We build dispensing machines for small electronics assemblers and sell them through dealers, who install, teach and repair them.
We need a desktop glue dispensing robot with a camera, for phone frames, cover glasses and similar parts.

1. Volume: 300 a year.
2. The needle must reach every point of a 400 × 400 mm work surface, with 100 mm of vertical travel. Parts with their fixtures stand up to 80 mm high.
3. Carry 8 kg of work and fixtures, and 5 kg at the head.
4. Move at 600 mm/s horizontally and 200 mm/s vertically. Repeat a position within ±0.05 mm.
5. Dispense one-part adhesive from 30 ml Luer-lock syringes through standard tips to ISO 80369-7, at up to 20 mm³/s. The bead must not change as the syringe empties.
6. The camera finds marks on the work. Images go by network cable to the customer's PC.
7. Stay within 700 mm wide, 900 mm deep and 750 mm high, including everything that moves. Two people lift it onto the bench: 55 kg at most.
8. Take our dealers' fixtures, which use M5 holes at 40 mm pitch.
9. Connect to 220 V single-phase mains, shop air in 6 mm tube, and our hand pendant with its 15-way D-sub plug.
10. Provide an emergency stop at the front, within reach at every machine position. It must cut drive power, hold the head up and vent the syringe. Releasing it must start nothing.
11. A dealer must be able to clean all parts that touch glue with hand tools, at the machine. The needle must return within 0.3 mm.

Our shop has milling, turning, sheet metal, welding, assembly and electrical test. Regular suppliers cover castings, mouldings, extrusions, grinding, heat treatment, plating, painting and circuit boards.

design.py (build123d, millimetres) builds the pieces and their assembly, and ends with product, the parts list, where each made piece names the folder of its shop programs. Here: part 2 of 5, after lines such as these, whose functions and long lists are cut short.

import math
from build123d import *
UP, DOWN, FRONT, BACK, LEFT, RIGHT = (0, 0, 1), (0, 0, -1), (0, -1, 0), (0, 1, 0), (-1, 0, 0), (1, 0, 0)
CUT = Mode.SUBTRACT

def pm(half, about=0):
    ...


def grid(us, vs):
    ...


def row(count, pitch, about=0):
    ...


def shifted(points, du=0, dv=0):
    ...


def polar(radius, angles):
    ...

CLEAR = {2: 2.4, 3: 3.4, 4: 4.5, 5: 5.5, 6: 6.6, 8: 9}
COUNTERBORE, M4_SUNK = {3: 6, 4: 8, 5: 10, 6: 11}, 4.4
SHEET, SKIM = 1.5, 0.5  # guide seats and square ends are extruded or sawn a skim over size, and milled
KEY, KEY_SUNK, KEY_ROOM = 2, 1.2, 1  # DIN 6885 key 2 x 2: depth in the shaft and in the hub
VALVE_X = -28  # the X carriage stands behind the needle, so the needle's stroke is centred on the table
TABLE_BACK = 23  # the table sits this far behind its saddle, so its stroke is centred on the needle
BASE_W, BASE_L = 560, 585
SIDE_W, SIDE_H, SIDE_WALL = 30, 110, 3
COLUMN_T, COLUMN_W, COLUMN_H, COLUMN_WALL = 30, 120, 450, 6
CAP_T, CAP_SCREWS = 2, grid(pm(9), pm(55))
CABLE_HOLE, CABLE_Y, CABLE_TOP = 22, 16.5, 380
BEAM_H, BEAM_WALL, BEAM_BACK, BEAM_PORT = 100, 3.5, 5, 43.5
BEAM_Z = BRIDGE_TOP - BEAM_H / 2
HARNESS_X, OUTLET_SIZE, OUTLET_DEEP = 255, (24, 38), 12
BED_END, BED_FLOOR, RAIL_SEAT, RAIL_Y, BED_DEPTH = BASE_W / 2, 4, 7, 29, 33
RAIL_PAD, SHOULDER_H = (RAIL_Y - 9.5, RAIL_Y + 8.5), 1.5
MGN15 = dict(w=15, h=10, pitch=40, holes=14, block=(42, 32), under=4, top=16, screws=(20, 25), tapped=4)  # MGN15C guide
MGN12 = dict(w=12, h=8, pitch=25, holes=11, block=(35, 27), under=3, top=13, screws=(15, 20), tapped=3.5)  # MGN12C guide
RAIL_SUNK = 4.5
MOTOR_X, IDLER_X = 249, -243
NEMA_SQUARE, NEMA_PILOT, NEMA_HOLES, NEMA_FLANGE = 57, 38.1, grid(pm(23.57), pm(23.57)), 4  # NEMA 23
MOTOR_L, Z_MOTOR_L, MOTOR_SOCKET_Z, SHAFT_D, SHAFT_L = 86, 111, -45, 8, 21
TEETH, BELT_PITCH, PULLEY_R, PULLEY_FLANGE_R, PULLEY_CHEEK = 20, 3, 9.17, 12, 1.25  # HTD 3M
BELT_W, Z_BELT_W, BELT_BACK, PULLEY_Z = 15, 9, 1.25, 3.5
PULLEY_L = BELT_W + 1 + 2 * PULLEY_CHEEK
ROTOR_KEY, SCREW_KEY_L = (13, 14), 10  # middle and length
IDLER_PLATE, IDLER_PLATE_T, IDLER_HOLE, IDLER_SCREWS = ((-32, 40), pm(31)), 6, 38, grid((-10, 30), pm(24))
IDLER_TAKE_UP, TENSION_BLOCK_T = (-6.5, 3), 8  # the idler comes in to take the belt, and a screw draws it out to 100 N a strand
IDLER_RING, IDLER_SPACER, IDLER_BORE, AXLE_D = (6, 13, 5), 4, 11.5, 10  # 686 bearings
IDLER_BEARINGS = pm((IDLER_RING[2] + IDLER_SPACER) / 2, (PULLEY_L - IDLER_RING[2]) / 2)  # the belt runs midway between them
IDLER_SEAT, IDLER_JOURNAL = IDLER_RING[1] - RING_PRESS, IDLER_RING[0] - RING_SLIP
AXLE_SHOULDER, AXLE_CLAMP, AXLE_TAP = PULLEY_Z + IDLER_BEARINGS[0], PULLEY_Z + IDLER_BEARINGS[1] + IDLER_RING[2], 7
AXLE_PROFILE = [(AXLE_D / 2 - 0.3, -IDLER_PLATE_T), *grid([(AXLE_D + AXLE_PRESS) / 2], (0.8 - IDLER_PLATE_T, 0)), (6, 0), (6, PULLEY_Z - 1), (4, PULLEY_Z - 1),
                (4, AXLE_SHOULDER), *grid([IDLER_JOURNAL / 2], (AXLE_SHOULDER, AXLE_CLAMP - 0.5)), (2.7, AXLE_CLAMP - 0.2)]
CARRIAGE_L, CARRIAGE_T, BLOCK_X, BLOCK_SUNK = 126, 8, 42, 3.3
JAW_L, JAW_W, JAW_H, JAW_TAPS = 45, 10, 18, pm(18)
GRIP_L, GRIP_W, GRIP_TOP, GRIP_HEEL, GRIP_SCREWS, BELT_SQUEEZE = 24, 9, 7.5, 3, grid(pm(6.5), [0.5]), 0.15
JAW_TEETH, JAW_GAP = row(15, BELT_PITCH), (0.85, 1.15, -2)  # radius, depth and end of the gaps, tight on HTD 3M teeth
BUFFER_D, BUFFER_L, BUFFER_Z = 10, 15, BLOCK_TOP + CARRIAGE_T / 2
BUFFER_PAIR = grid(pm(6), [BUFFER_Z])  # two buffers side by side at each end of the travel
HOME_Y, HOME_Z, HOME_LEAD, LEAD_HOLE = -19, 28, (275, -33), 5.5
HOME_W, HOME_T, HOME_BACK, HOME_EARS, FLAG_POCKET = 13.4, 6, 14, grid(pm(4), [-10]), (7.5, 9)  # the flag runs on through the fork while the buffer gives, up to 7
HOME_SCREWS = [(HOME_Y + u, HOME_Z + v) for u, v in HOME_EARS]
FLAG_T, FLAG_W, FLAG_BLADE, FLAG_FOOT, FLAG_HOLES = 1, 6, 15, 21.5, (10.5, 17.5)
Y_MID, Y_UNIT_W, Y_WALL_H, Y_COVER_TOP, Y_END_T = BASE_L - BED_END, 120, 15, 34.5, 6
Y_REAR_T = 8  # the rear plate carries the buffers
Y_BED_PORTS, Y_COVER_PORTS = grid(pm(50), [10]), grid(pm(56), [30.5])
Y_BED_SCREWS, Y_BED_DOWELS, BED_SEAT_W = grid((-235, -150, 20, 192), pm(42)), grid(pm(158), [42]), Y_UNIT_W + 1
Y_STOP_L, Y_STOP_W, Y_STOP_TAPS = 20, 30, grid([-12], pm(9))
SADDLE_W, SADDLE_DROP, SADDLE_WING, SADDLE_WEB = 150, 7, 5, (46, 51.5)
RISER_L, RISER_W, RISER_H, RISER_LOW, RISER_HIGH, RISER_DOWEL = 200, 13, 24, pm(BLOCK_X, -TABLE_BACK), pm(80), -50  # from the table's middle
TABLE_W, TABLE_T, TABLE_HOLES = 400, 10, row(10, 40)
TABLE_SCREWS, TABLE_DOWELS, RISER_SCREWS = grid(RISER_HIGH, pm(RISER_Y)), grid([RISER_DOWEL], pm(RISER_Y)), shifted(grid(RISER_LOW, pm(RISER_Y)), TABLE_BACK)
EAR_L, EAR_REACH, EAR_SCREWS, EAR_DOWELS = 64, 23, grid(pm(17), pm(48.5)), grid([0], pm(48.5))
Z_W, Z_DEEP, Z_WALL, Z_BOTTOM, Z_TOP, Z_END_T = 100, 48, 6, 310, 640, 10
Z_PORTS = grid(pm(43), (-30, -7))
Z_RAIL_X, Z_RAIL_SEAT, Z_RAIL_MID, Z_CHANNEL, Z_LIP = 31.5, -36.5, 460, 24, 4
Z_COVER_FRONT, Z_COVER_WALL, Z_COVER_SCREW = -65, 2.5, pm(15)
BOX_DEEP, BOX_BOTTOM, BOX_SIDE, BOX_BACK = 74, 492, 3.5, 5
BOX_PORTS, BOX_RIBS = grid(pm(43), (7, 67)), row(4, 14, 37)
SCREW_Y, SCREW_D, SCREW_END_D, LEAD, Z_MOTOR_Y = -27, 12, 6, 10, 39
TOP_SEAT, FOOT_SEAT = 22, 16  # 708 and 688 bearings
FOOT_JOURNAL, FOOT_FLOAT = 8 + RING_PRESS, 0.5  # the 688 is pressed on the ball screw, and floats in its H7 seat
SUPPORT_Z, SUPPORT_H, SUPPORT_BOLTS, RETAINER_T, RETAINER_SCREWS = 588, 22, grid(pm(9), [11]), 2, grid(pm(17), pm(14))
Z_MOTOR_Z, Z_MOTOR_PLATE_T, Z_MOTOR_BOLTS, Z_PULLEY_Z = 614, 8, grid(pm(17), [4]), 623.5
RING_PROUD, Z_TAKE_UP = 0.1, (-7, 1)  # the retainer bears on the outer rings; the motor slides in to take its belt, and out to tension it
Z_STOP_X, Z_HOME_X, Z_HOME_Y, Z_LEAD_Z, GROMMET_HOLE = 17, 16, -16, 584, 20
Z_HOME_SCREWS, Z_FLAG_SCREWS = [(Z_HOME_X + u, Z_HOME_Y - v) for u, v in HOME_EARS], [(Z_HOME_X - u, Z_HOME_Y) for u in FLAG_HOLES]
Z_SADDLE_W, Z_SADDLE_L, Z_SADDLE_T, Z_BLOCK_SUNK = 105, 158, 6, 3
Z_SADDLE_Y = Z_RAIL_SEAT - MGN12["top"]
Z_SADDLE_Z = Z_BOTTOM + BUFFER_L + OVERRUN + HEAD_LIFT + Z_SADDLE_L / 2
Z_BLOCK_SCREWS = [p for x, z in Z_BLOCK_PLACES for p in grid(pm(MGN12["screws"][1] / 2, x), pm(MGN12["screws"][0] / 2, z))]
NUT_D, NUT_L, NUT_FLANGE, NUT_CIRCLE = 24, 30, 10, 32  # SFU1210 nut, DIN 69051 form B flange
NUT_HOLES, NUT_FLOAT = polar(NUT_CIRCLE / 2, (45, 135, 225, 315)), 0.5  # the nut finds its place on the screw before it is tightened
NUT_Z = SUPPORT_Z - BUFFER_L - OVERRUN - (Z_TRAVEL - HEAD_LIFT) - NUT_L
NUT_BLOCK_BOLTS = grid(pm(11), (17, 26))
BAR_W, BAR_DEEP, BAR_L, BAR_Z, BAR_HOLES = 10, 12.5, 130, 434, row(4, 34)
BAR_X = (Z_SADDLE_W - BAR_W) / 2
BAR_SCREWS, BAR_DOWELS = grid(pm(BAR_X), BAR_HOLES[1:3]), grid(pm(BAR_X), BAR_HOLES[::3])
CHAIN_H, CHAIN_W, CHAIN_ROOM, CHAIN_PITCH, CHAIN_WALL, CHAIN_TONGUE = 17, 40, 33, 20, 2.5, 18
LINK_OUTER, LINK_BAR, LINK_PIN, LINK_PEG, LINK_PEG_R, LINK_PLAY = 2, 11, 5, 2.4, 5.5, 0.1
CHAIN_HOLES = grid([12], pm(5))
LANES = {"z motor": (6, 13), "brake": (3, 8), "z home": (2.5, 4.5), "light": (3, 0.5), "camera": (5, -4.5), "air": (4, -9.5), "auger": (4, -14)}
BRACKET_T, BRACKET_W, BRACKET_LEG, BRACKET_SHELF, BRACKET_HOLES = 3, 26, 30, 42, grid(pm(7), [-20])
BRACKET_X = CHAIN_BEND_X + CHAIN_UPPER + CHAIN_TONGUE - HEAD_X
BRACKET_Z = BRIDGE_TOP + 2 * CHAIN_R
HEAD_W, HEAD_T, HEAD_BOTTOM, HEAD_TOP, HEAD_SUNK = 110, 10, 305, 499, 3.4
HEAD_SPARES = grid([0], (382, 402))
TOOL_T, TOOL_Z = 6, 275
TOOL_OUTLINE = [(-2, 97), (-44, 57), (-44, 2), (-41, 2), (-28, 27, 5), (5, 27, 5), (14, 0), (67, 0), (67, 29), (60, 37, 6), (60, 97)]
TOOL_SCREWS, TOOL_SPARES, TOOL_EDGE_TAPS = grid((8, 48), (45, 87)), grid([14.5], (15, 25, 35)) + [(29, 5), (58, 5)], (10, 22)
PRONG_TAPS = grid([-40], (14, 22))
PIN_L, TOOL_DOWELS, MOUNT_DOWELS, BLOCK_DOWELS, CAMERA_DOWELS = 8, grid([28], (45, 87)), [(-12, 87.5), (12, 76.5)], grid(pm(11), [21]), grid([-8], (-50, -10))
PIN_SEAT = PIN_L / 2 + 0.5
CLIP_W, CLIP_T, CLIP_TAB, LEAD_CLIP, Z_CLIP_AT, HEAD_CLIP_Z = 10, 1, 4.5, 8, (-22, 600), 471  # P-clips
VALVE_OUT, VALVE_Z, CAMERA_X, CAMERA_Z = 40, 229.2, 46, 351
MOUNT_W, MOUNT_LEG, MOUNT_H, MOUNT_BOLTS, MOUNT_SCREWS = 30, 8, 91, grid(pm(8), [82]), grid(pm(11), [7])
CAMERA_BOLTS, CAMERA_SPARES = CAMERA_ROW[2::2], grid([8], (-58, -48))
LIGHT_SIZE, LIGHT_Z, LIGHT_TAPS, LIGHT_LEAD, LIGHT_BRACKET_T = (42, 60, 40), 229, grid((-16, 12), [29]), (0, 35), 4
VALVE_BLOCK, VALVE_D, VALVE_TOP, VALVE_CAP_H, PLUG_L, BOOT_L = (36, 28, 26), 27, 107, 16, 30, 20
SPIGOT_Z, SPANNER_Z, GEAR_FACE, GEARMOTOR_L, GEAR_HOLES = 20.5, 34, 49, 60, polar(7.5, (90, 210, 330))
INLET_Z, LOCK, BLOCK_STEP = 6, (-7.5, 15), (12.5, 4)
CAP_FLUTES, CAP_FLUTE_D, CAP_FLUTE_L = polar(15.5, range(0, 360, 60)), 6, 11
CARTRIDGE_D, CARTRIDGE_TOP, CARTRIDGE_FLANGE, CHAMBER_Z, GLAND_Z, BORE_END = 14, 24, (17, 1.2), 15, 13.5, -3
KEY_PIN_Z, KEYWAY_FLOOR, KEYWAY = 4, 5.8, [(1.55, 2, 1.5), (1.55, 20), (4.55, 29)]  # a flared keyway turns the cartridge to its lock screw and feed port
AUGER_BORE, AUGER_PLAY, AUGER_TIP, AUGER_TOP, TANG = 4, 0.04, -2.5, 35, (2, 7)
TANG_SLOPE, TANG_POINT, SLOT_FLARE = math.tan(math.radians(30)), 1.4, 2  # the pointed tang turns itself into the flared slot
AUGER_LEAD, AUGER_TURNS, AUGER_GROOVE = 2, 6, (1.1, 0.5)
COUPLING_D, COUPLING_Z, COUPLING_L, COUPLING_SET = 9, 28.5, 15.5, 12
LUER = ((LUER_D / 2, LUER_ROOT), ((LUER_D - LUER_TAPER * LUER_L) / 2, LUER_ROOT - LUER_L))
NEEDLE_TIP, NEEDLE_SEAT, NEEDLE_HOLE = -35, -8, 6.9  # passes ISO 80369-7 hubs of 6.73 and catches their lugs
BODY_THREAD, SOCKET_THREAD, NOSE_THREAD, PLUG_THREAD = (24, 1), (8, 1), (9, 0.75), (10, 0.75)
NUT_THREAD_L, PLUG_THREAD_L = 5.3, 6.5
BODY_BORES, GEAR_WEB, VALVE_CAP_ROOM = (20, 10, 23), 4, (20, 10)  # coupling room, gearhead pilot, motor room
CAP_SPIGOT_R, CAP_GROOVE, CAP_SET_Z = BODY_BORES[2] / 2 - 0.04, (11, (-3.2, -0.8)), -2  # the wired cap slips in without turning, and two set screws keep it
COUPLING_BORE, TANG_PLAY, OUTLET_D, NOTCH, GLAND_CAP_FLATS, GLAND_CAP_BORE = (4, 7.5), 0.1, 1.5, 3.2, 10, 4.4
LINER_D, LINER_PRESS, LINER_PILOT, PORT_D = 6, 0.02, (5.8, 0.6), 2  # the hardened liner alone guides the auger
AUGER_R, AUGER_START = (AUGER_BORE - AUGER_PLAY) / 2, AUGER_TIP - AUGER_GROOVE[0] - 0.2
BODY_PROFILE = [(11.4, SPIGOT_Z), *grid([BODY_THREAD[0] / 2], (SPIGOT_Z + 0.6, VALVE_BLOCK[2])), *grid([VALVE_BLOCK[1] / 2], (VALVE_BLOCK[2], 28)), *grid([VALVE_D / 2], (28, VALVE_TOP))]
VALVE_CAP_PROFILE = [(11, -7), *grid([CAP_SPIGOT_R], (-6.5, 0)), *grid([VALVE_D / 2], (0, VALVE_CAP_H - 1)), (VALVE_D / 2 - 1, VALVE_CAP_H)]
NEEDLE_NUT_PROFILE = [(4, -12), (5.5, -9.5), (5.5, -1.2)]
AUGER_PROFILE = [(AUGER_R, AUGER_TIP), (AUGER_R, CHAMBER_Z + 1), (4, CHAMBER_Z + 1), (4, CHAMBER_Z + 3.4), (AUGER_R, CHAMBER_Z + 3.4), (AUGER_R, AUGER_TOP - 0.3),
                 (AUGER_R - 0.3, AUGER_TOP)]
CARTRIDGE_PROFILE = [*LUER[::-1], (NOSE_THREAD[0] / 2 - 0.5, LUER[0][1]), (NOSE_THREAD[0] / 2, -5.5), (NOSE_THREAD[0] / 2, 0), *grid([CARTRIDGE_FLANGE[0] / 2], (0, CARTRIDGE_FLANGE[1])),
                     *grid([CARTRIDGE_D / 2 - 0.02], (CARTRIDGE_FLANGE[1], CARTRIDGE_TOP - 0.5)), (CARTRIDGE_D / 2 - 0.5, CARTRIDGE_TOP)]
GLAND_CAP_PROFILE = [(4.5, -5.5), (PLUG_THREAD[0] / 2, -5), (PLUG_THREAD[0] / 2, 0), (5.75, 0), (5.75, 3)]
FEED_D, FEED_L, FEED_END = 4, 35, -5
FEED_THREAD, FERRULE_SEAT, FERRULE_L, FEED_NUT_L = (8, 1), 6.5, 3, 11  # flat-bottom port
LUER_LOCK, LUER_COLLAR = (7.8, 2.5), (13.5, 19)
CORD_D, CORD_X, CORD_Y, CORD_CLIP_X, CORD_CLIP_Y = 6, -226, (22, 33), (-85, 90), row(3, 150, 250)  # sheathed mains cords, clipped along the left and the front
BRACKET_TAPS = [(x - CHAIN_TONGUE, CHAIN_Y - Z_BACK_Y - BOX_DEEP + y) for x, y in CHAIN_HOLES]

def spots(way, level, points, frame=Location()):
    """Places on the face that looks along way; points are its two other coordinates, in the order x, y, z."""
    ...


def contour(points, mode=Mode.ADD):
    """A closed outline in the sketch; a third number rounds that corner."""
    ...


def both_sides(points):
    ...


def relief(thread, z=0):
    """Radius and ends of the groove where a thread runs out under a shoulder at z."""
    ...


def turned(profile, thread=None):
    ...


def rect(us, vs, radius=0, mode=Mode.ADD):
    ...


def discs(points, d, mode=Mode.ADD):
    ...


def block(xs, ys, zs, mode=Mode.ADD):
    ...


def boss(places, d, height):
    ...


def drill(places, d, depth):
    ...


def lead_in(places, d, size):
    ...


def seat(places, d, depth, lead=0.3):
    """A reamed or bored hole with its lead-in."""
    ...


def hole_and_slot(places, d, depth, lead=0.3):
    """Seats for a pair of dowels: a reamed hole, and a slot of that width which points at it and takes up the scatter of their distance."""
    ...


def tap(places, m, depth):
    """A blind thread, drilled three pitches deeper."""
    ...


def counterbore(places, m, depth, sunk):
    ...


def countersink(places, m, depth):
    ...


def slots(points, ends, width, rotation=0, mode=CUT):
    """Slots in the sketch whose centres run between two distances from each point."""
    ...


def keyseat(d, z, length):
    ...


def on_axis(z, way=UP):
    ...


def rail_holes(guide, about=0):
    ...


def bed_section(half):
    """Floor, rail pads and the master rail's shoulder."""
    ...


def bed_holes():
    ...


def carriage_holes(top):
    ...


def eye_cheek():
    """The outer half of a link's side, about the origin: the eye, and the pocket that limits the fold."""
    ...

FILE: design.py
def make_chain_tow_end():
    sole = CHAIN_H / 2 + LINK_PLAY
    with BuildPart() as end:
        eye_cheek()
        block((-CHAIN_TONGUE, LINK_BAR - CHAIN_PITCH), (-CHAIN_W / 2, 1 - CHAIN_ROOM / 2), (sole - CHAIN_WALL, sole))
        mirror(about=Plane.XZ)
        block((-CHAIN_TONGUE, -5), pm(CHAIN_ROOM / 2 - 1), (sole - CHAIN_WALL, sole))
        drill(spots(UP, sole, [(-x, y) for x, y in CHAIN_HOLES]), CLEAR[3], CHAIN_WALL)
    return end.part


def make_chain_clamp():  # strain relief in each end bracket
    with BuildPart() as clamp:
        with BuildSketch(Plane.YZ.offset(5)):
            rect(pm(CHAIN_ROOM / 2 - LINK_PLAY), (CHAIN_WALL - CHAIN_H / 2 - LINK_PLAY, 5))
            for d, lane in LANES.values():
                discs([(lane, 0)], d, CUT)
        extrude(amount=3.5)
    return clamp.part


def make_chain_bracket():
    t = BRACKET_T
    with BuildPart() as bracket:
        with BuildSketch(Plane.YZ):
            contour([(0, -BRACKET_LEG), (0, 0, 2 * t), (BRACKET_SHELF, 0), (BRACKET_SHELF, -t), (t, -t, t), (t, -BRACKET_LEG)])
        extrude(amount=BRACKET_W / 2, both=True)
        drill(spots(BACK, t, BRACKET_HOLES), CLEAR[3], t)
        drill(spots(UP, 0, BRACKET_TAPS), 3, t)
    return bracket.part


# ---------------------------------------------------------------- Y unit and table
def make_y_bed():
    half = Y_UNIT_W / 2
    with BuildPart() as bed:
        with BuildSketch(Plane.YZ.offset(BED_END)):
            bed_section(half)
            for side, (y, z) in zip((-1, 1), Y_BED_PORTS):
                rect((side * (half - 3), side * half), (1, Y_WALL_H), 0.8)
                rect(pm(2, y), (0, z))
            discs(Y_BED_PORTS, 8)
        extrude(amount=-BASE_L)
        bed_holes()
        tap(spots(LEFT, -Y_MID, Y_BED_PORTS) + spots(RIGHT, BED_END, Y_BED_PORTS), 4, 12)
        drill(spots(DOWN, 0, Y_BED_SCREWS + shifted(Y_STOP_TAPS, -BED_END)), CLEAR[4], BED_FLOOR)
        hole_and_slot(spots(DOWN, 0, Y_BED_DOWELS), 5, BED_FLOOR)
    return bed.part


def make_y_cover():
    half, foot = Y_UNIT_W / 2, Y_WALL_H + SADDLE_WING + 2
    with BuildPart() as cover:
        with BuildSketch(Plane.YZ.offset(BED_END)):
            contour(both_sides([(half, foot), (half, Y_COVER_TOP, 2)]))
            rect(pm(half - 2), (foot, Y_COVER_TOP - 2), mode=CUT)
            discs(Y_COVER_PORTS, 6.5)
        extrude(amount=-BASE_L)
        tap(spots(LEFT, -Y_MID, Y_COVER_PORTS) + spots(RIGHT, BED_END, Y_COVER_PORTS), 3, 9)
    return cover.part


def y_end_plate(rear):
    half, thick = Y_UNIT_W / 2, Y_REAR_T if rear else Y_END_T
    with BuildPart() as plate:
        with BuildSketch(Plane.YZ):
            rect(pm(half), (BED_FLOOR + SKIM, Y_COVER_TOP), 2)
        extrude(amount=thick)
        drill(spots(LEFT, 0, Y_BED_PORTS), CLEAR[4], thick)
        drill(spots(LEFT, 0, Y_COVER_PORTS), CLEAR[3], thick)
        if rear:  # buffer and home switch
            drill(spots(LEFT, 0, BUFFER_PAIR), 4, thick)
            drill(spots(LEFT, 0, HOME_SCREWS), 3, thick)
            drill(spots(LEFT, 0, [(HOME_Y, HOME_Z)]), FLAG_POCKET[0], thick)
    return plate.part


def make_y_front_plate():
    return y_end_plate(False)


def make_y_rear_plate():
    return y_end_plate(True)


def make_y_stop():
    with BuildPart() as stop:
        block((-Y_STOP_L, 0), pm(Y_STOP_W / 2), (BED_FLOOR, BUFFER_Z + BUFFER_D / 2))
        tap(spots(DOWN, BED_FLOOR, Y_STOP_TAPS), 4, 10)
        tap(spots(RIGHT, 0, BUFFER_PAIR), 4, 8)
    return stop.part


def make_tension_block():
    with BuildPart() as abutment:
        block((-Y_STOP_L, 0), pm(Y_STOP_W / 2), (-TENSION_BLOCK_T, 0))
        drill(spots(UP, 0, Y_STOP_TAPS), CLEAR[4], TENSION_BLOCK_T)
        drill(spots(RIGHT, 0, [(0, -IDLER_PLATE_T / 2)]), CLEAR[3], Y_STOP_L)
    return abutment.part


def make_y_saddle():
    wing, (inside, outside) = SADDLE_WING - SADDLE_DROP, SADDLE_WEB
    with BuildPart() as saddle:
        with BuildSketch(Plane.YZ):  # the wings dip under the cover's skirts
            contour(both_sides([(inside, 0), (inside, -SADDLE_DROP), (SADDLE_W / 2, -SADDLE_DROP), (SADDLE_W / 2, wing), (outside, wing), (outside, CARRIAGE_T)]))
        extrude(amount=CARRIAGE_L / 2, both=True)
        carriage_holes(CARRIAGE_T)
        drill(spots(UP, wing, RISER_SCREWS), CLEAR[5], SADDLE_WING)
        seat(spots(UP, wing, shifted(TABLE_DOWELS, TABLE_BACK)), 4, SADDLE_WING)
    return saddle.part


def make_riser():
    with BuildPart() as riser:
        block(pm(RISER_L / 2), pm(RISER_W / 2), (0, RISER_H))
        tap(spots(DOWN, 0, grid(RISER_LOW, [0])), 5, 13)
        tap(spots(UP, RISER_H, grid(RISER_HIGH, [0])), 5, 13)
        seat(spots(UP, RISER_H, [(RISER_DOWEL, 0)]) + spots(DOWN, 0, [(RISER_DOWEL, 0)]), 4, RISER_H)
    return riser.part


def make_table():
    with BuildPart() as table:
        with BuildSketch():
            RectangleRounded(TABLE_W, TABLE_W, 3)
        extrude(amount=TABLE_T)
        drill(spots(UP, TABLE_T, grid(TABLE_HOLES, TABLE_HOLES)), 5, TABLE_T)  # M5 fixture grid
        lead_in(spots(UP, TABLE_T, grid(TABLE_HOLES, TABLE_HOLES)), 5, 0.3)  # no burr lifts a fixture
        countersink(spots(UP, TABLE_T, TABLE_SCREWS), 5, TABLE_T)
        hole_and_slot(spots(DOWN, 0, TABLE_DOWELS), 4, TABLE_T)
    return table.part


def make_phone_frame():
    with BuildPart() as frame:
        with BuildSketch():
            RectangleRounded(138, 67, 9)
        extrude(amount=7)
        with BuildSketch(Plane.XY.offset(3)):
            RectangleRounded(132, 61, 6)
        extrude(amount=4, mode=CUT)
        block((15, 45), pm(18), (3, 5))
    return frame.part


def make_cover_glass():
    with BuildPart() as glass:
        with BuildSketch():
            RectangleRounded(125, 72, 4)
        extrude(amount=1)
    return glass.part


# ---------------------------------------------------------------- guides and belt drives
def rail(guide):
    length = (guide["holes"] - 1) * guide["pitch"] + 20
    with BuildPart() as bar:
        with BuildSketch(Plane.YZ):
            rect(pm(guide["w"] / 2), (0, guide["h"]))
            for y in pm(guide["w"] / 2):
                rect(pm(1, y), pm(1, guide["h"] - 2.5), mode=CUT)
        extrude(amount=length / 2, both=True)
        counterbore(spots(UP, guide["h"], grid(rail_holes(guide), [0])), 3, guide["h"], RAIL_SUNK)
    return bar.part


def guide_taps(guide):
    return grid(*(pm(v / 2) for v in guide["screws"]))


def runner(guide):
    (length, width), play = guide["block"], 0.03
    with BuildPart() as carriage:
        with BuildSketch(Plane.YZ):
            rect(pm(width / 2), (guide["under"], guide["top"]))
            rect(pm(guide["w"] / 2 + play), (0, guide["h"] + play), mode=CUT)
            for y in pm(guide["w"] / 2):
                rect(pm(1 - play, y), pm(1 - play, guide["h"] - 2.5))
        extrude(amount=length / 2, both=True)
        for x in pm(length / 2):  # end caps and wipers
            block(pm(7, x), pm(width / 2), pm(0.4, guide["top"]), CUT)
        drill(spots(UP, guide["top"], guide_taps(guide)), 3, guide["tapped"])
    return carriage.part


def make_rail():
    return rail(MGN15)


def make_block():
    return runner(MGN15)


def make_z_rail():
    return rail(MGN12)


def make_z_block():
    return runner(MGN12)


def stepper(length, seams):
    half = NEMA_SQUARE / 2
    with BuildPart() as motor:
        with BuildSketch():
            RectangleRounded(NEMA_SQUARE, NEMA_SQUARE, 4)
            discs(NEMA_HOLES, CLEAR[4], CUT)
        extrude(amount=-length)
        with BuildSketch(Plane.XY.offset(-NEMA_FLANGE)):
            for x, y in grid(pm(half), pm(half)):
                rect(pm(10, x), pm(10, y), 5)
        extrude(amount=-length, mode=CUT)
        for z in seams:
            with BuildSketch(Plane.XY.offset(-z)):
                Rectangle(NEMA_SQUARE, NEMA_SQUARE)
                Rectangle(NEMA_SQUARE - 1, NEMA_SQUARE - 1, mode=CUT)
            extrude(amount=0.8, mode=CUT)
        boss(on_axis(0), NEMA_PILOT - 0.04, 1.6)
        block((-half - 4, -half), pm(10), pm(7, MOTOR_SOCKET_Z))  # keyed socket
        drill(on_axis(1.6), SHAFT_D + 0.06, 55)
        drill(on_axis(-10), 32.4, 38)
    return motor.part


def make_motor():
    return stepper(MOTOR_L, (12, 64, 76))


def make_z_motor():
    return stepper(Z_MOTOR_L, (12, 56, 91))


def make_rotor():
    with BuildPart() as rotor:
        with BuildSketch(Plane.XZ):
            contour([(0, -53), (SHAFT_D / 2, -53), (SHAFT_D / 2, -47.95), (16, -47.95), (16, -10.05), (SHAFT_D / 2, -10.05), (SHAFT_D / 2, SHAFT_L - 0.4), (SHAFT_D / 2 - 0.4, SHAFT_L), (0, SHAFT_L)])
        revolve(axis=Axis.Z)
        block((-SHAFT_D, 0.5 - SHAFT_D / 2), pm(SHAFT_D), (6, SHAFT_L), CUT)
        keyseat(SHAFT_D, *ROTOR_KEY)
    return rotor.part


def make_key(length):
    with BuildPart() as key:
        with BuildSketch(Plane.XZ):
            SlotOverall(length, KEY, rotation=90)
        extrude(amount=-KEY)
    return key.part


def pulley_length(belt):
    return belt + 1 + 2 * PULLEY_CHEEK


def pulley_tap(belt):
    """One set screw on the shaft's flat, one on the key."""
    middle = [(0, pulley_length(belt) / 2)]
    return spots(LEFT, -PULLEY_R, middle) + spots(BACK, PULLEY_R, middle)


def flanged_teeth(length):
    with BuildSketch() as teeth:
        Circle(PULLEY_R)
        with PolarLocations(PULLEY_R - 0.3, TEETH, 180 / TEETH):
            Circle(0.95, mode=CUT)
    extrude(teeth.sketch, amount=length)
    boss(on_axis(0) + on_axis(length - PULLEY_CHEEK), 2 * PULLEY_FLANGE_R, PULLEY_CHEEK)


def pulley(belt, bore):
    with BuildPart() as wheel:
        flanged_teeth(pulley_length(belt))
        seat(on_axis(0, DOWN), bore, pulley_length(belt))
        block(pm(KEY / 2), (0, bore / 2 + KEY_ROOM), (0, pulley_length(belt)), CUT)
        drill(pulley_tap(belt), 3, PULLEY_R)
    return wheel.part


def make_pulley():
    return pulley(BELT_W, SHAFT_D)


def make_z_motor_pulley():
    return pulley(Z_BELT_W, SHAFT_D)


def make_z_screw_pulley():
    return pulley(Z_BELT_W, SCREW_END_D)


def belt(centres, width):
    with BuildPart() as loop:  # the back with its cords
        with BuildSketch(Plane.XY.offset(PULLEY_CHEEK + 0.5)):
            SlotCenterToCenter(centres, 2 * (PULLEY_R + BELT_BACK))
            SlotCenterToCenter(centres, 2 * PULLEY_R, mode=CUT)
        extrude(amount=width)
    return loop.part


def make_belt():
    return belt(MOTOR_X - IDLER_X, BELT_W)


def make_z_belt():
    return belt(Z_MOTOR_Y - SCREW_Y, Z_BELT_W)


def make_idler():
    with BuildPart() as idler:
        flanged_teeth(PULLEY_L)
        drill(on_axis(PULLEY_L), IDLER_BORE, PULLEY_L)
        seat(on_axis(0, DOWN) + on_axis(PULLEY_L), IDLER_SEAT, PULLEY_L - IDLER_BEARINGS[1])
    return idler.part


def make_idler_axle():
    with BuildPart() as axle:
        with BuildSketch(Plane.XZ):
            turned(AXLE_PROFILE)
        revolve(axis=Axis.Z)
        tap(on_axis(AXLE_PROFILE[-1][1]), 4, AXLE_TAP)
    return axle.part


def make_idler_plate():
    with BuildPart() as plate:
        with BuildSketch():
            rect(*IDLER_PLATE, 4)
            slots(IDLER_SCREWS, IDLER_TAKE_UP, CLEAR[4])
        extrude(amount=-IDLER_PLATE_T)
        seat(on_axis(0), AXLE_D, IDLER_PLATE_T)
        tap(spots(LEFT, IDLER_PLATE[0][0], [(0, -IDLER_PLATE_T / 2)]), 3, 14)  # tension screw
    return plate.part


def make_toothed_jaw():
    """Origin on the face that the belt's teeth sink into, level with the carriage's underside."""
    radius, depth, end = JAW_GAP
    with BuildPart() as gap:
        with BuildSketch(Plane.XZ):
            SlotCenterToCenter(JAW_H, 2 * radius, rotation=90)
        extrude(amount=-radius)
        Cylinder(radius, JAW_H)
        with Locations(*((0, 0, z) for z in pm(JAW_H / 2))):
            Sphere(radius)
    with BuildPart() as jaw:
        with BuildSketch(Plane.XZ):
            contour(both_sides([(JAW_L / 2, -JAW_H), (JAW_L / 2, 0), (GRIP_L / 2 - 2, 0, 2.2), (GRIP_L / 2 - 2, GRIP_TOP)]))
        extrude(amount=JAW_W)
        with Locations(*((x, radius - depth, end - JAW_H / 2) for x in JAW_TEETH)):
            add(gap.part, mode=CUT)
        tap(spots(UP, 0, grid(JAW_TAPS, [-JAW_W / 2])), 4, 10)
        drill(spots(BACK, 0, GRIP_SCREWS), 4, JAW_W)
    return jaw.part


def make_plain_jaw():
    """Two screws draw it onto the belt's back; its heel rests on the toothed jaw and keeps it square."""
    with BuildPart() as jaw:
        block(pm(GRIP_L / 2), (0, GRIP_W), (-JAW_H, GRIP_TOP))
        block(pm(GRIP_L / 2), (0, BELT_BACK - BELT_SQUEEZE), (-JAW_H, GRIP_TOP - GRIP_HEEL), CUT)
        counterbore(spots(BACK, GRIP_W, GRIP_SCREWS), 4, GRIP_W, M4_SUNK)
    return jaw.part


def make_buffer():
    with BuildPart() as buffer:
        with BuildSketch(Plane.XZ):
            contour([(0, -6), (2, -6), (2, 0), (BUFFER_D / 2, 0), (BUFFER_D / 2, BUFFER_L, 1), (0, BUFFER_L)])
        revolve(axis=Axis.Z)
    return buffer.part


def make_home_switch():
    """A fork that lies flat on its wall; the origin is under its beam."""
    with BuildPart() as switch:
        with BuildSketch():
            rect(pm(HOME_W / 2), (-HOME_BACK, 2))
            rect(pm(3), pm(4), mode=CUT)
            discs(HOME_EARS, 3.2, CUT)
        extrude(amount=HOME_T)
    return switch.part


def make_flag():
    t = FLAG_T
    with BuildPart() as flag:
        with BuildSketch(Plane.XZ):
            contour([(-t / 2, FLAG_BLADE), (-t / 2, 0, 2 * t), (FLAG_FOOT, 0), (FLAG_FOOT, t), (t / 2, t, t), (t / 2, FLAG_BLADE)])
        extrude(amount=FLAG_W / 2, both=True)
        drill(spots(UP, t, grid(FLAG_HOLES, [0])), CLEAR[3], t)
    return flag.part


# ---------------------------------------------------------------- Z unit
def make_z_housing():
    half, height = Z_W / 2, Z_TOP - Z_BOTTOM
    from_back = lambda points, z: spots(BACK, 0, shifted(points, 0, z - Z_BOTTOM))
    with BuildPart() as housing:
        with BuildSketch():
            contour(both_sides([(half, 0, 1), (half, -Z_DEEP, 1), (half - Z_LIP, -Z_DEEP, 1), (half - Z_LIP, Z_RAIL_SEAT), (Z_CHANNEL, Z_RAIL_SEAT), (Z_CHANNEL, -Z_WALL)]))
            for side in (-1, 1):
                rect((side * 27.5, side * (half - 3.5)), (Z_RAIL_SEAT + 6.5, -4.5), 1, CUT)
                for y in (-14, -30):
                    rect(pm(0.8, side * half), pm(1.5, y), mode=CUT)
            rect((Z_RAIL_X + MGN12["w"] / 2, half - 3), (Z_RAIL_SEAT - SHOULDER_H, Z_RAIL_SEAT))  # master rail's shoulder
            discs(Z_PORTS, 9)
        extrude(amount=height)
        tap(spots(DOWN, 0, Z_PORTS) + spots(UP, height, Z_PORTS), 4, 12)
        drill(spots(FRONT, Z_RAIL_SEAT, grid(pm(Z_RAIL_X), rail_holes(MGN12, Z_RAIL_MID - Z_BOTTOM))), 3, 6.5)
        drill(from_back(EAR_SCREWS, BEAM_Z) + from_back(SUPPORT_BOLTS, SUPPORT_Z), CLEAR[5], Z_WALL)
        drill(from_back([(Z_HOME_X, 0)], Z_LEAD_Z), LEAD_HOLE, Z_WALL)
        hole_and_slot(from_back(EAR_DOWELS, BEAM_Z), 4, Z_WALL)
        drill(from_back(Z_MOTOR_BOLTS, Z_MOTOR_Z), CLEAR[4], Z_WALL)
        drill(spots(RIGHT, half, shifted([Z_CLIP_AT], 0, -Z_BOTTOM)), 3, Z_LIP)
        with BuildSketch(Plane.XZ):  # belt window
            rect(pm(14), (Z_MOTOR_Z + 6 - Z_BOTTOM, height + 10), 4.5)
        extrude(amount=Z_WALL, mode=CUT)
    return housing.part


def make_z_cover():
    inside = Z_COVER_FRONT + Z_COVER_WALL
    height = Z_TOP - Z_BOTTOM + 2 * Z_END_T
    with BuildPart() as cover:
        with BuildSketch():
            contour(both_sides([(26.5, inside), (38, -57), (41.5, -57), (41.5, -58.5, 1), (27, Z_COVER_FRONT, 6)]))
        extrude(amount=height)
        drill(spots(FRONT, Z_COVER_FRONT, grid(Z_COVER_SCREW, (Z_END_T / 2, height - Z_END_T / 2))), CLEAR[3], Z_COVER_WALL)
    return cover.part


def z_end_outline(back):
    return both_sides([(Z_W / 2, back, 2), (Z_W / 2, -Z_DEEP, 2), (37, -56.8), (25, Z_COVER_FRONT + Z_COVER_WALL)])


def make_z_top_plate():
    with BuildPart() as plate:
        with BuildSketch():
            contour(z_end_outline(BOX_DEEP))
        extrude(amount=Z_END_T)
        countersink(spots(UP, Z_END_T, Z_PORTS + BOX_PORTS), 4, Z_END_T)
        tap(spots(FRONT, Z_COVER_FRONT + Z_COVER_WALL, grid(Z_COVER_SCREW, [Z_END_T / 2])), 3, 7)
    return plate.part


LOW_BUFFER = (0, Z_SADDLE_Y - Z_SADDLE_T / 2)


def make_z_bottom_plate():
    with BuildPart() as plate:
        with BuildSketch():
            contour(z_end_outline(0))
        extrude(amount=-Z_END_T)
        counterbore(spots(DOWN, -Z_END_T, Z_PORTS), 4, Z_END_T, M4_SUNK)  # the plate centres on the ball screw before it is tightened
        tap(spots(FRONT, Z_COVER_FRONT + Z_COVER_WALL, grid(Z_COVER_SCREW, [-Z_END_T / 2])), 3, 7)
        seat(spots(UP, 0, [(0, SCREW_Y)]), FOOT_SEAT, 5 + FOOT_FLOAT, 0.5)
        drill(spots(UP, 0, [(0, SCREW_Y)]), 13, 7.5)
        drill(spots(UP, 0, [LOW_BUFFER]), 4, Z_END_T)
    return plate.part


def make_rear_box():
    half, height = Z_W / 2, Z_TOP - BOX_BOTTOM
    with BuildPart() as box:
        with BuildSketch():
            contour(both_sides([(half, BOX_DEEP, 2), (half, 0, 1), (half - BOX_SIDE, 0), (half - BOX_SIDE, BOX_DEEP - BOX_BACK)]))
            discs(BOX_PORTS, 9)
            for x, y in grid(pm(half), BOX_RIBS):
                rect(pm(1.2, x), pm(3, y), 1, CUT)
        extrude(amount=height)
        tap(spots(DOWN, 0, BOX_PORTS) + spots(UP, height, BOX_PORTS), 4, 12)
        drill(spots(BACK, BOX_DEEP, shifted(BRACKET_HOLES, BRACKET_X, BRACKET_Z - BOX_BOTTOM)), 3, BOX_BACK)
        drill(spots(RIGHT, half, [(Z_MOTOR_Y, Z_MOTOR_Z + MOTOR_SOCKET_Z - BOX_BOTTOM)]), GROMMET_HOLE, BOX_SIDE)
    return box.part


def make_box_floor():
    with BuildPart() as floor:
        with BuildSketch():
            rect(pm(Z_W / 2), (0.3, BOX_DEEP), 2)
            discs(BOX_PORTS, CLEAR[4], CUT)
            with Locations(*grid(row(7, 9), [BOX_DEEP / 2])):
                SlotOverall(44, 3, rotation=90, mode=CUT)
        extrude(amount=-CAP_T)
    return floor.part


def grommet(hole, bore, wall):
    with BuildPart() as piece:
        with BuildSketch(Plane.XZ):
            rect((bore / 2, hole / 2 + 0.8), (-wall - 1.5, 1.5), 0.5)
            rect((hole / 2, hole), (-wall, 0), mode=CUT)
        revolve(axis=Axis.Z)
    return piece.part


def make_grommet():
    return grommet(GROMMET_HOLE, 16, BOX_SIDE)


def make_lead_grommet():
    return grommet(LEAD_HOLE, 2.8, RAIL_SEAT)


def make_z_lead_grommet():
    return grommet(LEAD_HOLE, 2.8, Z_WALL)


def liner(length):
    with BuildPart() as piece:
        boss(on_axis(0), CABLE_HOLE + 3, 1.5)
        boss(on_axis(0, DOWN), CABLE_HOLE + 0.06, length)
        seat(on_axis(1.5), CABLE_HOLE - 2, length + 1.5, 1)
    return piece.part


def make_outlet_liner():
    with BuildPart() as piece:
        for more, height, mode in ((1.2, 1.5, Mode.ADD), (0.03, -BEAM_WALL, Mode.ADD), (-1, BEAM_WALL, CUT)):
            with BuildSketch():
                RectangleRounded(*(side + 2 * more for side in OUTLET_SIZE), 4.5 + more)
            extrude(amount=height, both=mode == CUT, mode=mode)
    return piece.part


def make_cable_sleeve():
    return liner(SIDE_W + COLUMN_WALL)


def make_cable_bush():
    return liner(COLUMN_WALL)


def clip_eye(bore):
    """Middle of a P-clip's loop, from its screw."""
    return CLIP_TAB + CLIP_T + bore / 2, CLIP_T + bore / 2


def p_clip(bore, m):
    eye = clip_eye(bore)
    with BuildPart() as clip:
        with BuildSketch(Plane.XZ):
            rect((-CLIP_TAB, eye[0]), (0, 2 * CLIP_T))
            discs([eye], bore + 2 * CLIP_T)
            discs([eye], bore, CUT)
        extrude(amount=CLIP_W / 2, both=True)
        drill(on_axis(2 * CLIP_T), CLEAR[m], 2 * CLIP_T)
    return clip.part


def make_lead_clip():
    return p_clip(LEAD_CLIP, 3)


def make_cord_clip():
    return p_clip(CORD_D, 4)


def make_bearing_block():
    back, top = -Z_WALL - SCREW_Y, SUPPORT_H - RING_PROUD
    with BuildPart() as support:
        with BuildSketch():
            rect(pm(Z_CHANNEL - 1), (-21, back), 2)
        extrude(amount=top)
        seat(on_axis(top), TOP_SEAT, 14 - RING_PROUD, 0.5)
        drill(on_axis(top), 18, top)
        tap(spots(UP, top, RETAINER_SCREWS), 3, 7)
        tap(spots(BACK, back, SUPPORT_BOLTS), 5, 7.5)
        tap(spots(DOWN, 0, [(-Z_STOP_X, 0)]), 4, 8)
        tap(spots(DOWN, 0, Z_HOME_SCREWS), 3, 7)
        drill(spots(DOWN, 0, [(Z_HOME_X, Z_HOME_Y)]), *FLAG_POCKET)
    return support.part

def make_retainer():
    with BuildPart() as plate:
        with BuildSketch():
            RectangleRounded(44, 38, 3)
            Circle(9.5, mode=CUT)
            discs(RETAINER_SCREWS, CLEAR[3], CUT)
        extrude(amount=RETAINER_T)
    return plate.part


def make_z_motor_plate():
    with BuildPart() as plate:
        with BuildSketch():
            rect(pm(30), (0, Z_MOTOR_Y + 29.5), 2)
            slots([(0, Z_MOTOR_Y)], Z_TAKE_UP, NEMA_PILOT + 0.2, 90)
            slots(shifted(NEMA_HOLES, 0, Z_MOTOR_Y), Z_TAKE_UP, CLEAR[4], 90)
        extrude(amount=Z_MOTOR_PLATE_T)
        tap(spots(FRONT, 0, Z_MOTOR_BOLTS), 4, 12)
    return plate.part


def make_ball_screw():
    bearings, top = SUPPORT_Z + SUPPORT_H - Z_BOTTOM, Z_PULLEY_Z + pulley_length(Z_BELT_W) - Z_BOTTOM
    neck = Z_PULLEY_Z - Z_BOTTOM
    with BuildPart() as screw:
        with BuildSketch(Plane.XZ):
            contour([(0, -6), (3.5, -6), *grid([FOOT_JOURNAL / 2], (-5.5, 0)), (5, 0), (5, 3), (SCREW_D / 2, 4), (SCREW_D / 2, bearings - 14), (4, bearings - 14), (4, neck - 0.5), (3.5, neck),
                     *grid([SCREW_END_D / 2], (neck, top - 0.4)), (2.6, top), (0, top)])
        revolve(axis=Axis.Z)
        block((-4, -2.5), pm(4), (neck + 2, top), CUT)
        keyseat(SCREW_END_D, (neck + top) / 2, SCREW_KEY_L)
    return screw.part


def make_ball_nut():
    with BuildPart() as nut:
        with BuildSketch():
            Circle(20)
            Rectangle(40, 30, mode=Mode.INTERSECT)
            discs(NUT_HOLES + polar(NUT_CIRCLE / 2, (0, 180)), CLEAR[4], CUT)
        extrude(amount=-NUT_FLANGE)
        boss(on_axis(0), NUT_D - 0.04, NUT_L)
        drill(on_axis(NUT_L), SCREW_D + 0.1, NUT_L + NUT_FLANGE)
    return nut.part


def make_nut_block():
    front = Z_SADDLE_Y - SCREW_Y
    with BuildPart() as holder:
        with BuildSketch():
            contour(both_sides([(22, 15, 2), (22, -5, 3), (17.5, -12, 6), (17.5, front, 1)]))
        extrude(amount=NUT_L)
        seat(on_axis(0, DOWN), NUT_D + NUT_FLOAT, NUT_L, 0.5)
        tap(spots(DOWN, 0, NUT_HOLES), 4, 10)
        tap(spots(FRONT, front, NUT_BLOCK_BOLTS), 4, 7.5)
        tap(spots(UP, NUT_L, Z_FLAG_SCREWS), 3, 6)
    return holder.part


def make_z_saddle():
    with BuildPart() as saddle:
        with BuildSketch(Plane.XZ):
            RectangleRounded(Z_SADDLE_W, Z_SADDLE_L, 2)
        extrude(amount=Z_SADDLE_T)
        counterbore(spots(FRONT, -Z_SADDLE_T, Z_BLOCK_SCREWS), 3, Z_SADDLE_T, Z_BLOCK_SUNK)
        drill(spots(FRONT, -Z_SADDLE_T, shifted(NUT_BLOCK_BOLTS, 0, NUT_Z - Z_SADDLE_Z)), CLEAR[4], Z_SADDLE_T)
        drill(spots(FRONT, -Z_SADDLE_T, shifted(BAR_SCREWS, 0, BAR_Z - Z_SADDLE_Z)), 4, Z_SADDLE_T)
        for pair in (BAR_DOWELS[:2], BAR_DOWELS[2:]):
            hole_and_slot(spots(FRONT, -Z_SADDLE_T, shifted(pair, 0, BAR_Z - Z_SADDLE_Z)), 4, Z_SADDLE_T)
    return saddle.part


def make_head_bar():
    with BuildPart() as bar:
        Box(BAR_W, BAR_DEEP, BAR_L)
        drill(spots(FRONT, -BAR_DEEP / 2, shifted(BAR_SCREWS[:2], BAR_X)), CLEAR[4], BAR_DEEP)
        for way in (FRONT, BACK):
            seat(spots(way, way[1] * BAR_DEEP / 2, shifted(BAR_DOWELS[:2], BAR_X)), 4, BAR_DEEP)
    return bar.part


# ---------------------------------------------------------------- head
def make_head_plate():
    dowels = shifted(BAR_DOWELS, 0, BAR_Z - HEAD_BOTTOM)
    with BuildPart() as plate:
        with BuildSketch(Plane.XZ):
            rect(pm(HEAD_W / 2), (0, HEAD_TOP - HEAD_BOTTOM), 2)
        extrude(amount=HEAD_T)
        counterbore(spots(FRONT, -HEAD_T, shifted(BAR_SCREWS, 0, BAR_Z - HEAD_BOTTOM)), 4, HEAD_T, HEAD_SUNK)
        drill(spots(FRONT, -HEAD_T, dowels), COUNTERBORE[4], HEAD_SUNK)
        hole_and_slot(spots(BACK, 0, dowels[:2]), 4, HEAD_T)  # the left bar's dowels locate the plate, the right bar's stand clear
        seat(spots(BACK, 0, dowels[2:]), CLEAR[4], HEAD_T)
        hole_and_slot(spots(FRONT, -HEAD_T, shifted(TOOL_DOWELS, 0, TOOL_Z - HEAD_BOTTOM)), 3, PIN_SEAT)
        tap(spots(RIGHT, HEAD_W / 2, [(-HEAD_T / 2, HEAD_CLIP_Z - HEAD_BOTTOM)]), 3, 6)
        drill(spots(FRONT, -HEAD_T, shifted(HEAD_SPARES + shifted(TOOL_SCREWS, 0, TOOL_Z), 0, -HEAD_BOTTOM)), 4, HEAD_T)
    return plate.part


def make_tool_plate():
    with BuildPart() as plate:
        with BuildSketch(Plane.XZ):
            contour(TOOL_OUTLINE)
        extrude(amount=TOOL_T)
        countersink(spots(FRONT, -TOOL_T, TOOL_SCREWS), 4, TOOL_T)
        drill(spots(FRONT, -TOOL_T, TOOL_SPARES + shifted(MOUNT_BOLTS, VALVE_X, VALVE_Z - TOOL_Z) + shifted(CAMERA_BOLTS, CAMERA_X, CAMERA_Z - TOOL_Z)), 4, TOOL_T)
        drill(spots(FRONT, -TOOL_T, PRONG_TAPS), 3, TOOL_T)
        seat(spots(FRONT, -TOOL_T, shifted(MOUNT_DOWELS, VALVE_X, VALVE_Z - TOOL_Z) + shifted(CAMERA_DOWELS, CAMERA_X, CAMERA_Z - TOOL_Z)) + spots(BACK, 0, TOOL_DOWELS), 3, TOOL_T)
        tap(spots(RIGHT, CAMERA_X + LIGHT_SIZE[0] / 2, grid([-TOOL_T / 2], TOOL_EDGE_TAPS)), 3, 7)
    return plate.part


def make_valve_mount():
    face = VALVE_BLOCK[1] / 2
    with BuildPart() as mount:
        with BuildSketch(Plane.YZ):
            contour([(face, 0), (face + MOUNT_LEG, 0), (face + MOUNT_LEG, MOUNT_H - 18, 6), (VALVE_OUT, MOUNT_H - 18), (VALVE_OUT, MOUNT_H), (face, MOUNT_H)])
        extrude(amount=MOUNT_W / 2, both=True)
        counterbore(spots(FRONT, face, MOUNT_BOLTS), 4, VALVE_OUT - face, 6.5)
        drill(spots(FRONT, face, MOUNT_SCREWS), CLEAR[3], MOUNT_LEG)
        seat(spots(FRONT, face, BLOCK_DOWELS), 3, MOUNT_LEG)
        hole_and_slot(spots(BACK, VALVE_OUT, MOUNT_DOWELS), 3, PIN_SEAT)
    return mount.part


def make_valve_block():
    width, depth, height = VALVE_BLOCK
    with BuildPart() as piece:
        with BuildSketch():
            RectangleRounded(width, depth, 1.5)
        extrude(amount=height)
        drill(on_axis(height), BODY_THREAD[0], height - SPIGOT_Z + 1.5)
        drill(on_axis(height), BODY_THREAD[0] - BODY_THREAD[1], height - SPIGOT_Z + 3.1)
        with BuildSketch():  # stepped lower corners; the feed port keeps its boss
            rect((BLOCK_STEP[0], width), pm(depth))
            for side in (-1, 1):
                rect((-width, -BLOCK_STEP[0]), (side * 5.5, side * depth), 5.2)
        extrude(amount=BLOCK_STEP[1], mode=CUT)
        drill(on_axis(0, DOWN), CARTRIDGE_FLANGE[0] + 0.5, CARTRIDGE_FLANGE[1])  # the cartridge's flange stops here
        seat(on_axis(CARTRIDGE_FLANGE[1], DOWN), CARTRIDGE_D, height)
        seat(spots(BACK, depth / 2, [(0, KEY_PIN_Z)]), 3, depth / 2)
        hole_and_slot(spots(BACK, depth / 2, BLOCK_DOWELS), 3, PIN_SEAT)
        drill(spots(LEFT, -width / 2, [(0, INLET_Z)]), FEED_THREAD[0], width / 2)
        drill(spots(FRONT, -depth / 2, [LOCK]), 3.1, depth - 9)
        drill(spots(BACK, depth / 2, [LOCK]), 3, 9)
        tap(spots(BACK, depth / 2, MOUNT_SCREWS), 3, 7)
    return piece.part


def cap_set_screws(radius):
    return [place for turn in pm(45) for place in spots(BACK, radius, [(0, VALVE_TOP + CAP_SET_Z)], Rot(0, 0, turn))]


def make_valve_body():
    low, pilot, high = (d / 2 for d in BODY_BORES)
    with BuildPart() as body:
        with BuildSketch(Plane.XZ):
            contour([*BODY_PROFILE, (high, VALVE_TOP), (high, GEAR_FACE), (pilot, GEAR_FACE), (pilot, GEAR_FACE - GEAR_WEB), (low, GEAR_FACE - GEAR_WEB), (low, SPIGOT_Z)])
            radius, ends = relief(BODY_THREAD, VALVE_BLOCK[2])
            rect((radius, VALVE_D), ends, mode=CUT)
        revolve(axis=Axis.Z)
        drill(cap_set_screws(VALVE_D / 2), 2, 3)
        drill(spots(BACK, VALVE_D / 2, [(0, SPANNER_Z)]), 3.5, 5)  # for a pin spanner, and a weep hole
        drill(spots(UP, GEAR_FACE, GEAR_HOLES), CLEAR[2], GEAR_WEB)
    return body.part


def make_valve_cap():
    with BuildPart() as cap:
        with BuildSketch(Plane.XZ):
            turned(VALVE_CAP_PROFILE)
            rect((CAP_GROOVE[0], VALVE_D), CAP_GROOVE[1], mode=CUT)
            rect((0, VALVE_CAP_ROOM[0] / 2), (VALVE_CAP_PROFILE[0][1], VALVE_CAP_ROOM[1]), mode=CUT)
        revolve(axis=Axis.Z)
        drill(on_axis(VALVE_CAP_H), SOCKET_THREAD[0], VALVE_CAP_H)
        drill(spots(UP, VALVE_CAP_H, CAP_FLUTES), CAP_FLUTE_D, CAP_FLUTE_L)
    return cap.part


def make_valve_plug():
    with BuildPart() as plug:
        with BuildSketch(Plane.XZ):
            contour([(0, -6), (4, -6), (4, 0), (5.5, 0), (5.5, 2), (4.5, 2), (4.5, 16), (4, 16), (4, 17), (4.5, 17), (4.5, 26), (3.2, PLUG_L), (0, PLUG_L)])
        revolve(axis=Axis.Z)
    return plug.part


def make_valve_boot():
    with BuildPart() as boot:
        with BuildSketch(Plane.XZ):
            turned([(3.6, 0), (2.2, BOOT_L)])
        revolve(axis=Axis.Z)
    return boot.part


def make_gearmotor():
    with BuildPart() as motor:
        with BuildSketch(Plane.XZ):
            contour([(2.03, -2), (4.98, -2), (4.98, 0), (11, 0), (11, 19), (10.5, 19.5), (11, 20), (11, 48), (9, 48), (9, GEARMOTOR_L), (0, GEARMOTOR_L), (0, 16), (5, 16), (5, 8), (2.03, 8)])
        revolve(axis=Axis.Z)
        drill(spots(DOWN, 0, GEAR_HOLES), 2, 5)
    return motor.part


def make_gearmotor_shaft():
    with BuildPart() as shaft:
        with BuildSketch(Plane.XZ):
            contour([(0, -12), (1.7, -12), (1.99, -11.7), (1.99, 8.05), (4.9, 8.05), (4.9, 15.95), (0, 15.95)])
        revolve(axis=Axis.Z)
        block((1.5, 3), pm(3), (-12, -4), CUT)
    return shaft.part


def make_coupling():
    half = TANG[0] / 2 + TANG_PLAY
    with BuildPart() as coupling:
        boss(on_axis(0), COUPLING_D, COUPLING_L)
        seat(on_axis(COUPLING_L), *COUPLING_BORE)
        with BuildSketch(Plane.YZ):
            contour(both_sides([(half + SLOT_FLARE * TANG_SLOPE, 0), (half, SLOT_FLARE), (half, TANG[1])]))
        extrude(amount=COUPLING_D, both=True, mode=CUT)
        drill(spots(RIGHT, COUPLING_D / 2, [(0, COUPLING_SET)]), 3, COUPLING_D / 2)
    return coupling.part


def make_auger():
    width, depth = AUGER_GROOVE
    with BuildPart() as turn:
        with BuildLine():
            path = Helix(AUGER_LEAD, AUGER_LEAD, AUGER_R, center=(0, 0, AUGER_START))
        with BuildSketch(Plane.XZ):
            rect((AUGER_R - depth, AUGER_R + 0.3), (AUGER_START, AUGER_START + width))
        sweep(path=path, is_frenet=True)
    with BuildPart() as auger:
        with BuildSketch(Plane.YZ):
            turned(AUGER_PROFILE)
        revolve(axis=Axis.Z)
        for k in range(AUGER_TURNS):
            add(Pos(0, 0, k * AUGER_LEAD) * turn.part, mode=CUT)
        with BuildSketch(Plane.YZ):
            rect(pm(3), (AUGER_TOP - TANG[1], AUGER_TOP))
            contour(both_sides([*grid([TANG[0] / 2], (AUGER_TOP - TANG[1], AUGER_TOP - TANG_POINT)), (TANG[0] / 2 - TANG_POINT * TANG_SLOPE, AUGER_TOP)]), CUT)
        extrude(amount=3, both=True, mode=CUT)
    return auger.part


def make_cartridge():
    with BuildPart() as cartridge:
        with BuildSketch(Plane.XZ):
            turned(CARTRIDGE_PROFILE, NOSE_THREAD)
        revolve(axis=Axis.Z)
        top = on_axis(CARTRIDGE_TOP)
        drill(top, OUTLET_D, CARTRIDGE_TOP - LUER[1][1])
        drill(top, PLUG_THREAD[0], PLUG_THREAD_L)
        drill(top, PLUG_THREAD[0] - PLUG_THREAD[1], CARTRIDGE_TOP - CHAMBER_Z)
        drill(top, LINER_D, CARTRIDGE_TOP - BORE_END)  # the liner's seat, and above it the gland of an O-ring 4 x 1.2
        drill(on_axis(BORE_END), *LINER_PILOT)
        inlet = spots(LEFT, -CARTRIDGE_D / 2, [(0, INLET_Z)])
        drill(inlet, FERRULE_SEAT, CARTRIDGE_D / 2 + FEED_END)
        drill(inlet, PORT_D, CARTRIDGE_D / 2)
        block((-CARTRIDGE_D, LOCK[0] + NOTCH / 2), pm(CARTRIDGE_D), pm(NOTCH / 2, LOCK[1]), CUT)  # notch for the lock screw
        with BuildSketch(Plane.XZ.offset(-KEYWAY_FLOOR)):
            contour(both_sides(KEYWAY))
        extrude(amount=-CARTRIDGE_D, mode=CUT)
    return cartridge.part


LINER_PROFILE = [(LINER_D / 2 - 0.1, BORE_END), *grid([(LINER_D + LINER_PRESS) / 2], (BORE_END + 0.6, GLAND_Z))]


def make_liner():
    with BuildPart() as sleeve:
        with BuildSketch(Plane.XZ):
            turned(LINER_PROFILE)
        revolve(axis=Axis.Z)
        seat(on_axis(GLAND_Z), AUGER_BORE, GLAND_Z - BORE_END, 0.2)
        drill(spots(LEFT, -LINER_D, [(0, INLET_Z)]), PORT_D, LINER_D)
    return sleeve.part


def make_cartridge_cap():
    with BuildPart() as cap:
        with BuildSketch(Plane.XZ):
            turned(GLAND_CAP_PROFILE, PLUG_THREAD)
        revolve(axis=Axis.Z)
        seat(on_axis(GLAND_CAP_PROFILE[0][1], DOWN), GLAND_CAP_BORE, 10)  # clear of the auger: the cap takes its thrust only
        for side in (-1, 1):
            block(pm(7), (side * GLAND_CAP_FLATS / 2, side * 7), (0, GLAND_CAP_PROFILE[-1][1]), CUT)
    return cap.part


def ring(bore, outside, width):
    with BuildPart() as piece:
        with BuildSketch():
            Circle(outside / 2)
            Circle(bore / 2, mode=CUT)
        extrude(amount=width)
    return piece.part


def make_thrust_washer():
    return ring(AUGER_BORE + 0.1, 9, 1)


def make_feed_tube():
    return ring(2, FEED_D, FEED_L)


def make_ferrule():
    return ring(FEED_D - 0.08, FERRULE_SEAT - 0.3, FERRULE_L)


def make_feed_nut():
    with BuildPart() as nut:
        boss(on_axis(0), FEED_THREAD[0], FEED_NUT_L)
        with BuildSketch(Plane.XY.offset(FEED_NUT_L)):
            RegularPolygon(4.5, 6, major_radius=False, rotation=30)
        extrude(amount=3)
        drill(on_axis(0, DOWN), FEED_D + 0.1, FEED_L)
    return nut.part


def make_o_ring():
    with BuildPart() as seal:
        Torus(2.6, 0.6)
    return seal.part


def make_needle_nut():
    with BuildPart() as nut:
        with BuildSketch(Plane.XZ):
            turned(NEEDLE_NUT_PROFILE)
        revolve(axis=Axis.Z)
        top = NEEDLE_NUT_PROFILE[-1][1]
        drill(on_axis(top), NOSE_THREAD[0], NUT_THREAD_L)
        drill(on_axis(top), NOSE_THREAD[0] - NOSE_THREAD[1], top - NEEDLE_SEAT)
        drill(on_axis(top), NEEDLE_HOLE, top - NEEDLE_TIP)
    return nut.part


def make_needle():
    (wide, root), (narrow, end) = LUER
    mouth = wide - (wide - narrow) / (root - end)
    with BuildPart() as needle:
        with BuildSketch(Plane.XZ):
            contour([(mouth, root - 1), *grid([LUER_LOCK[0] / 2], (root - 1, NEEDLE_SEAT)), (2.8, NEEDLE_SEAT), (2.6, end), (2, end - 2), (0.55, NEEDLE_TIP), (0.25, NEEDLE_TIP), (1.4, end - 2), (narrow, end)])
        revolve(axis=Axis.Z)
    return needle.part
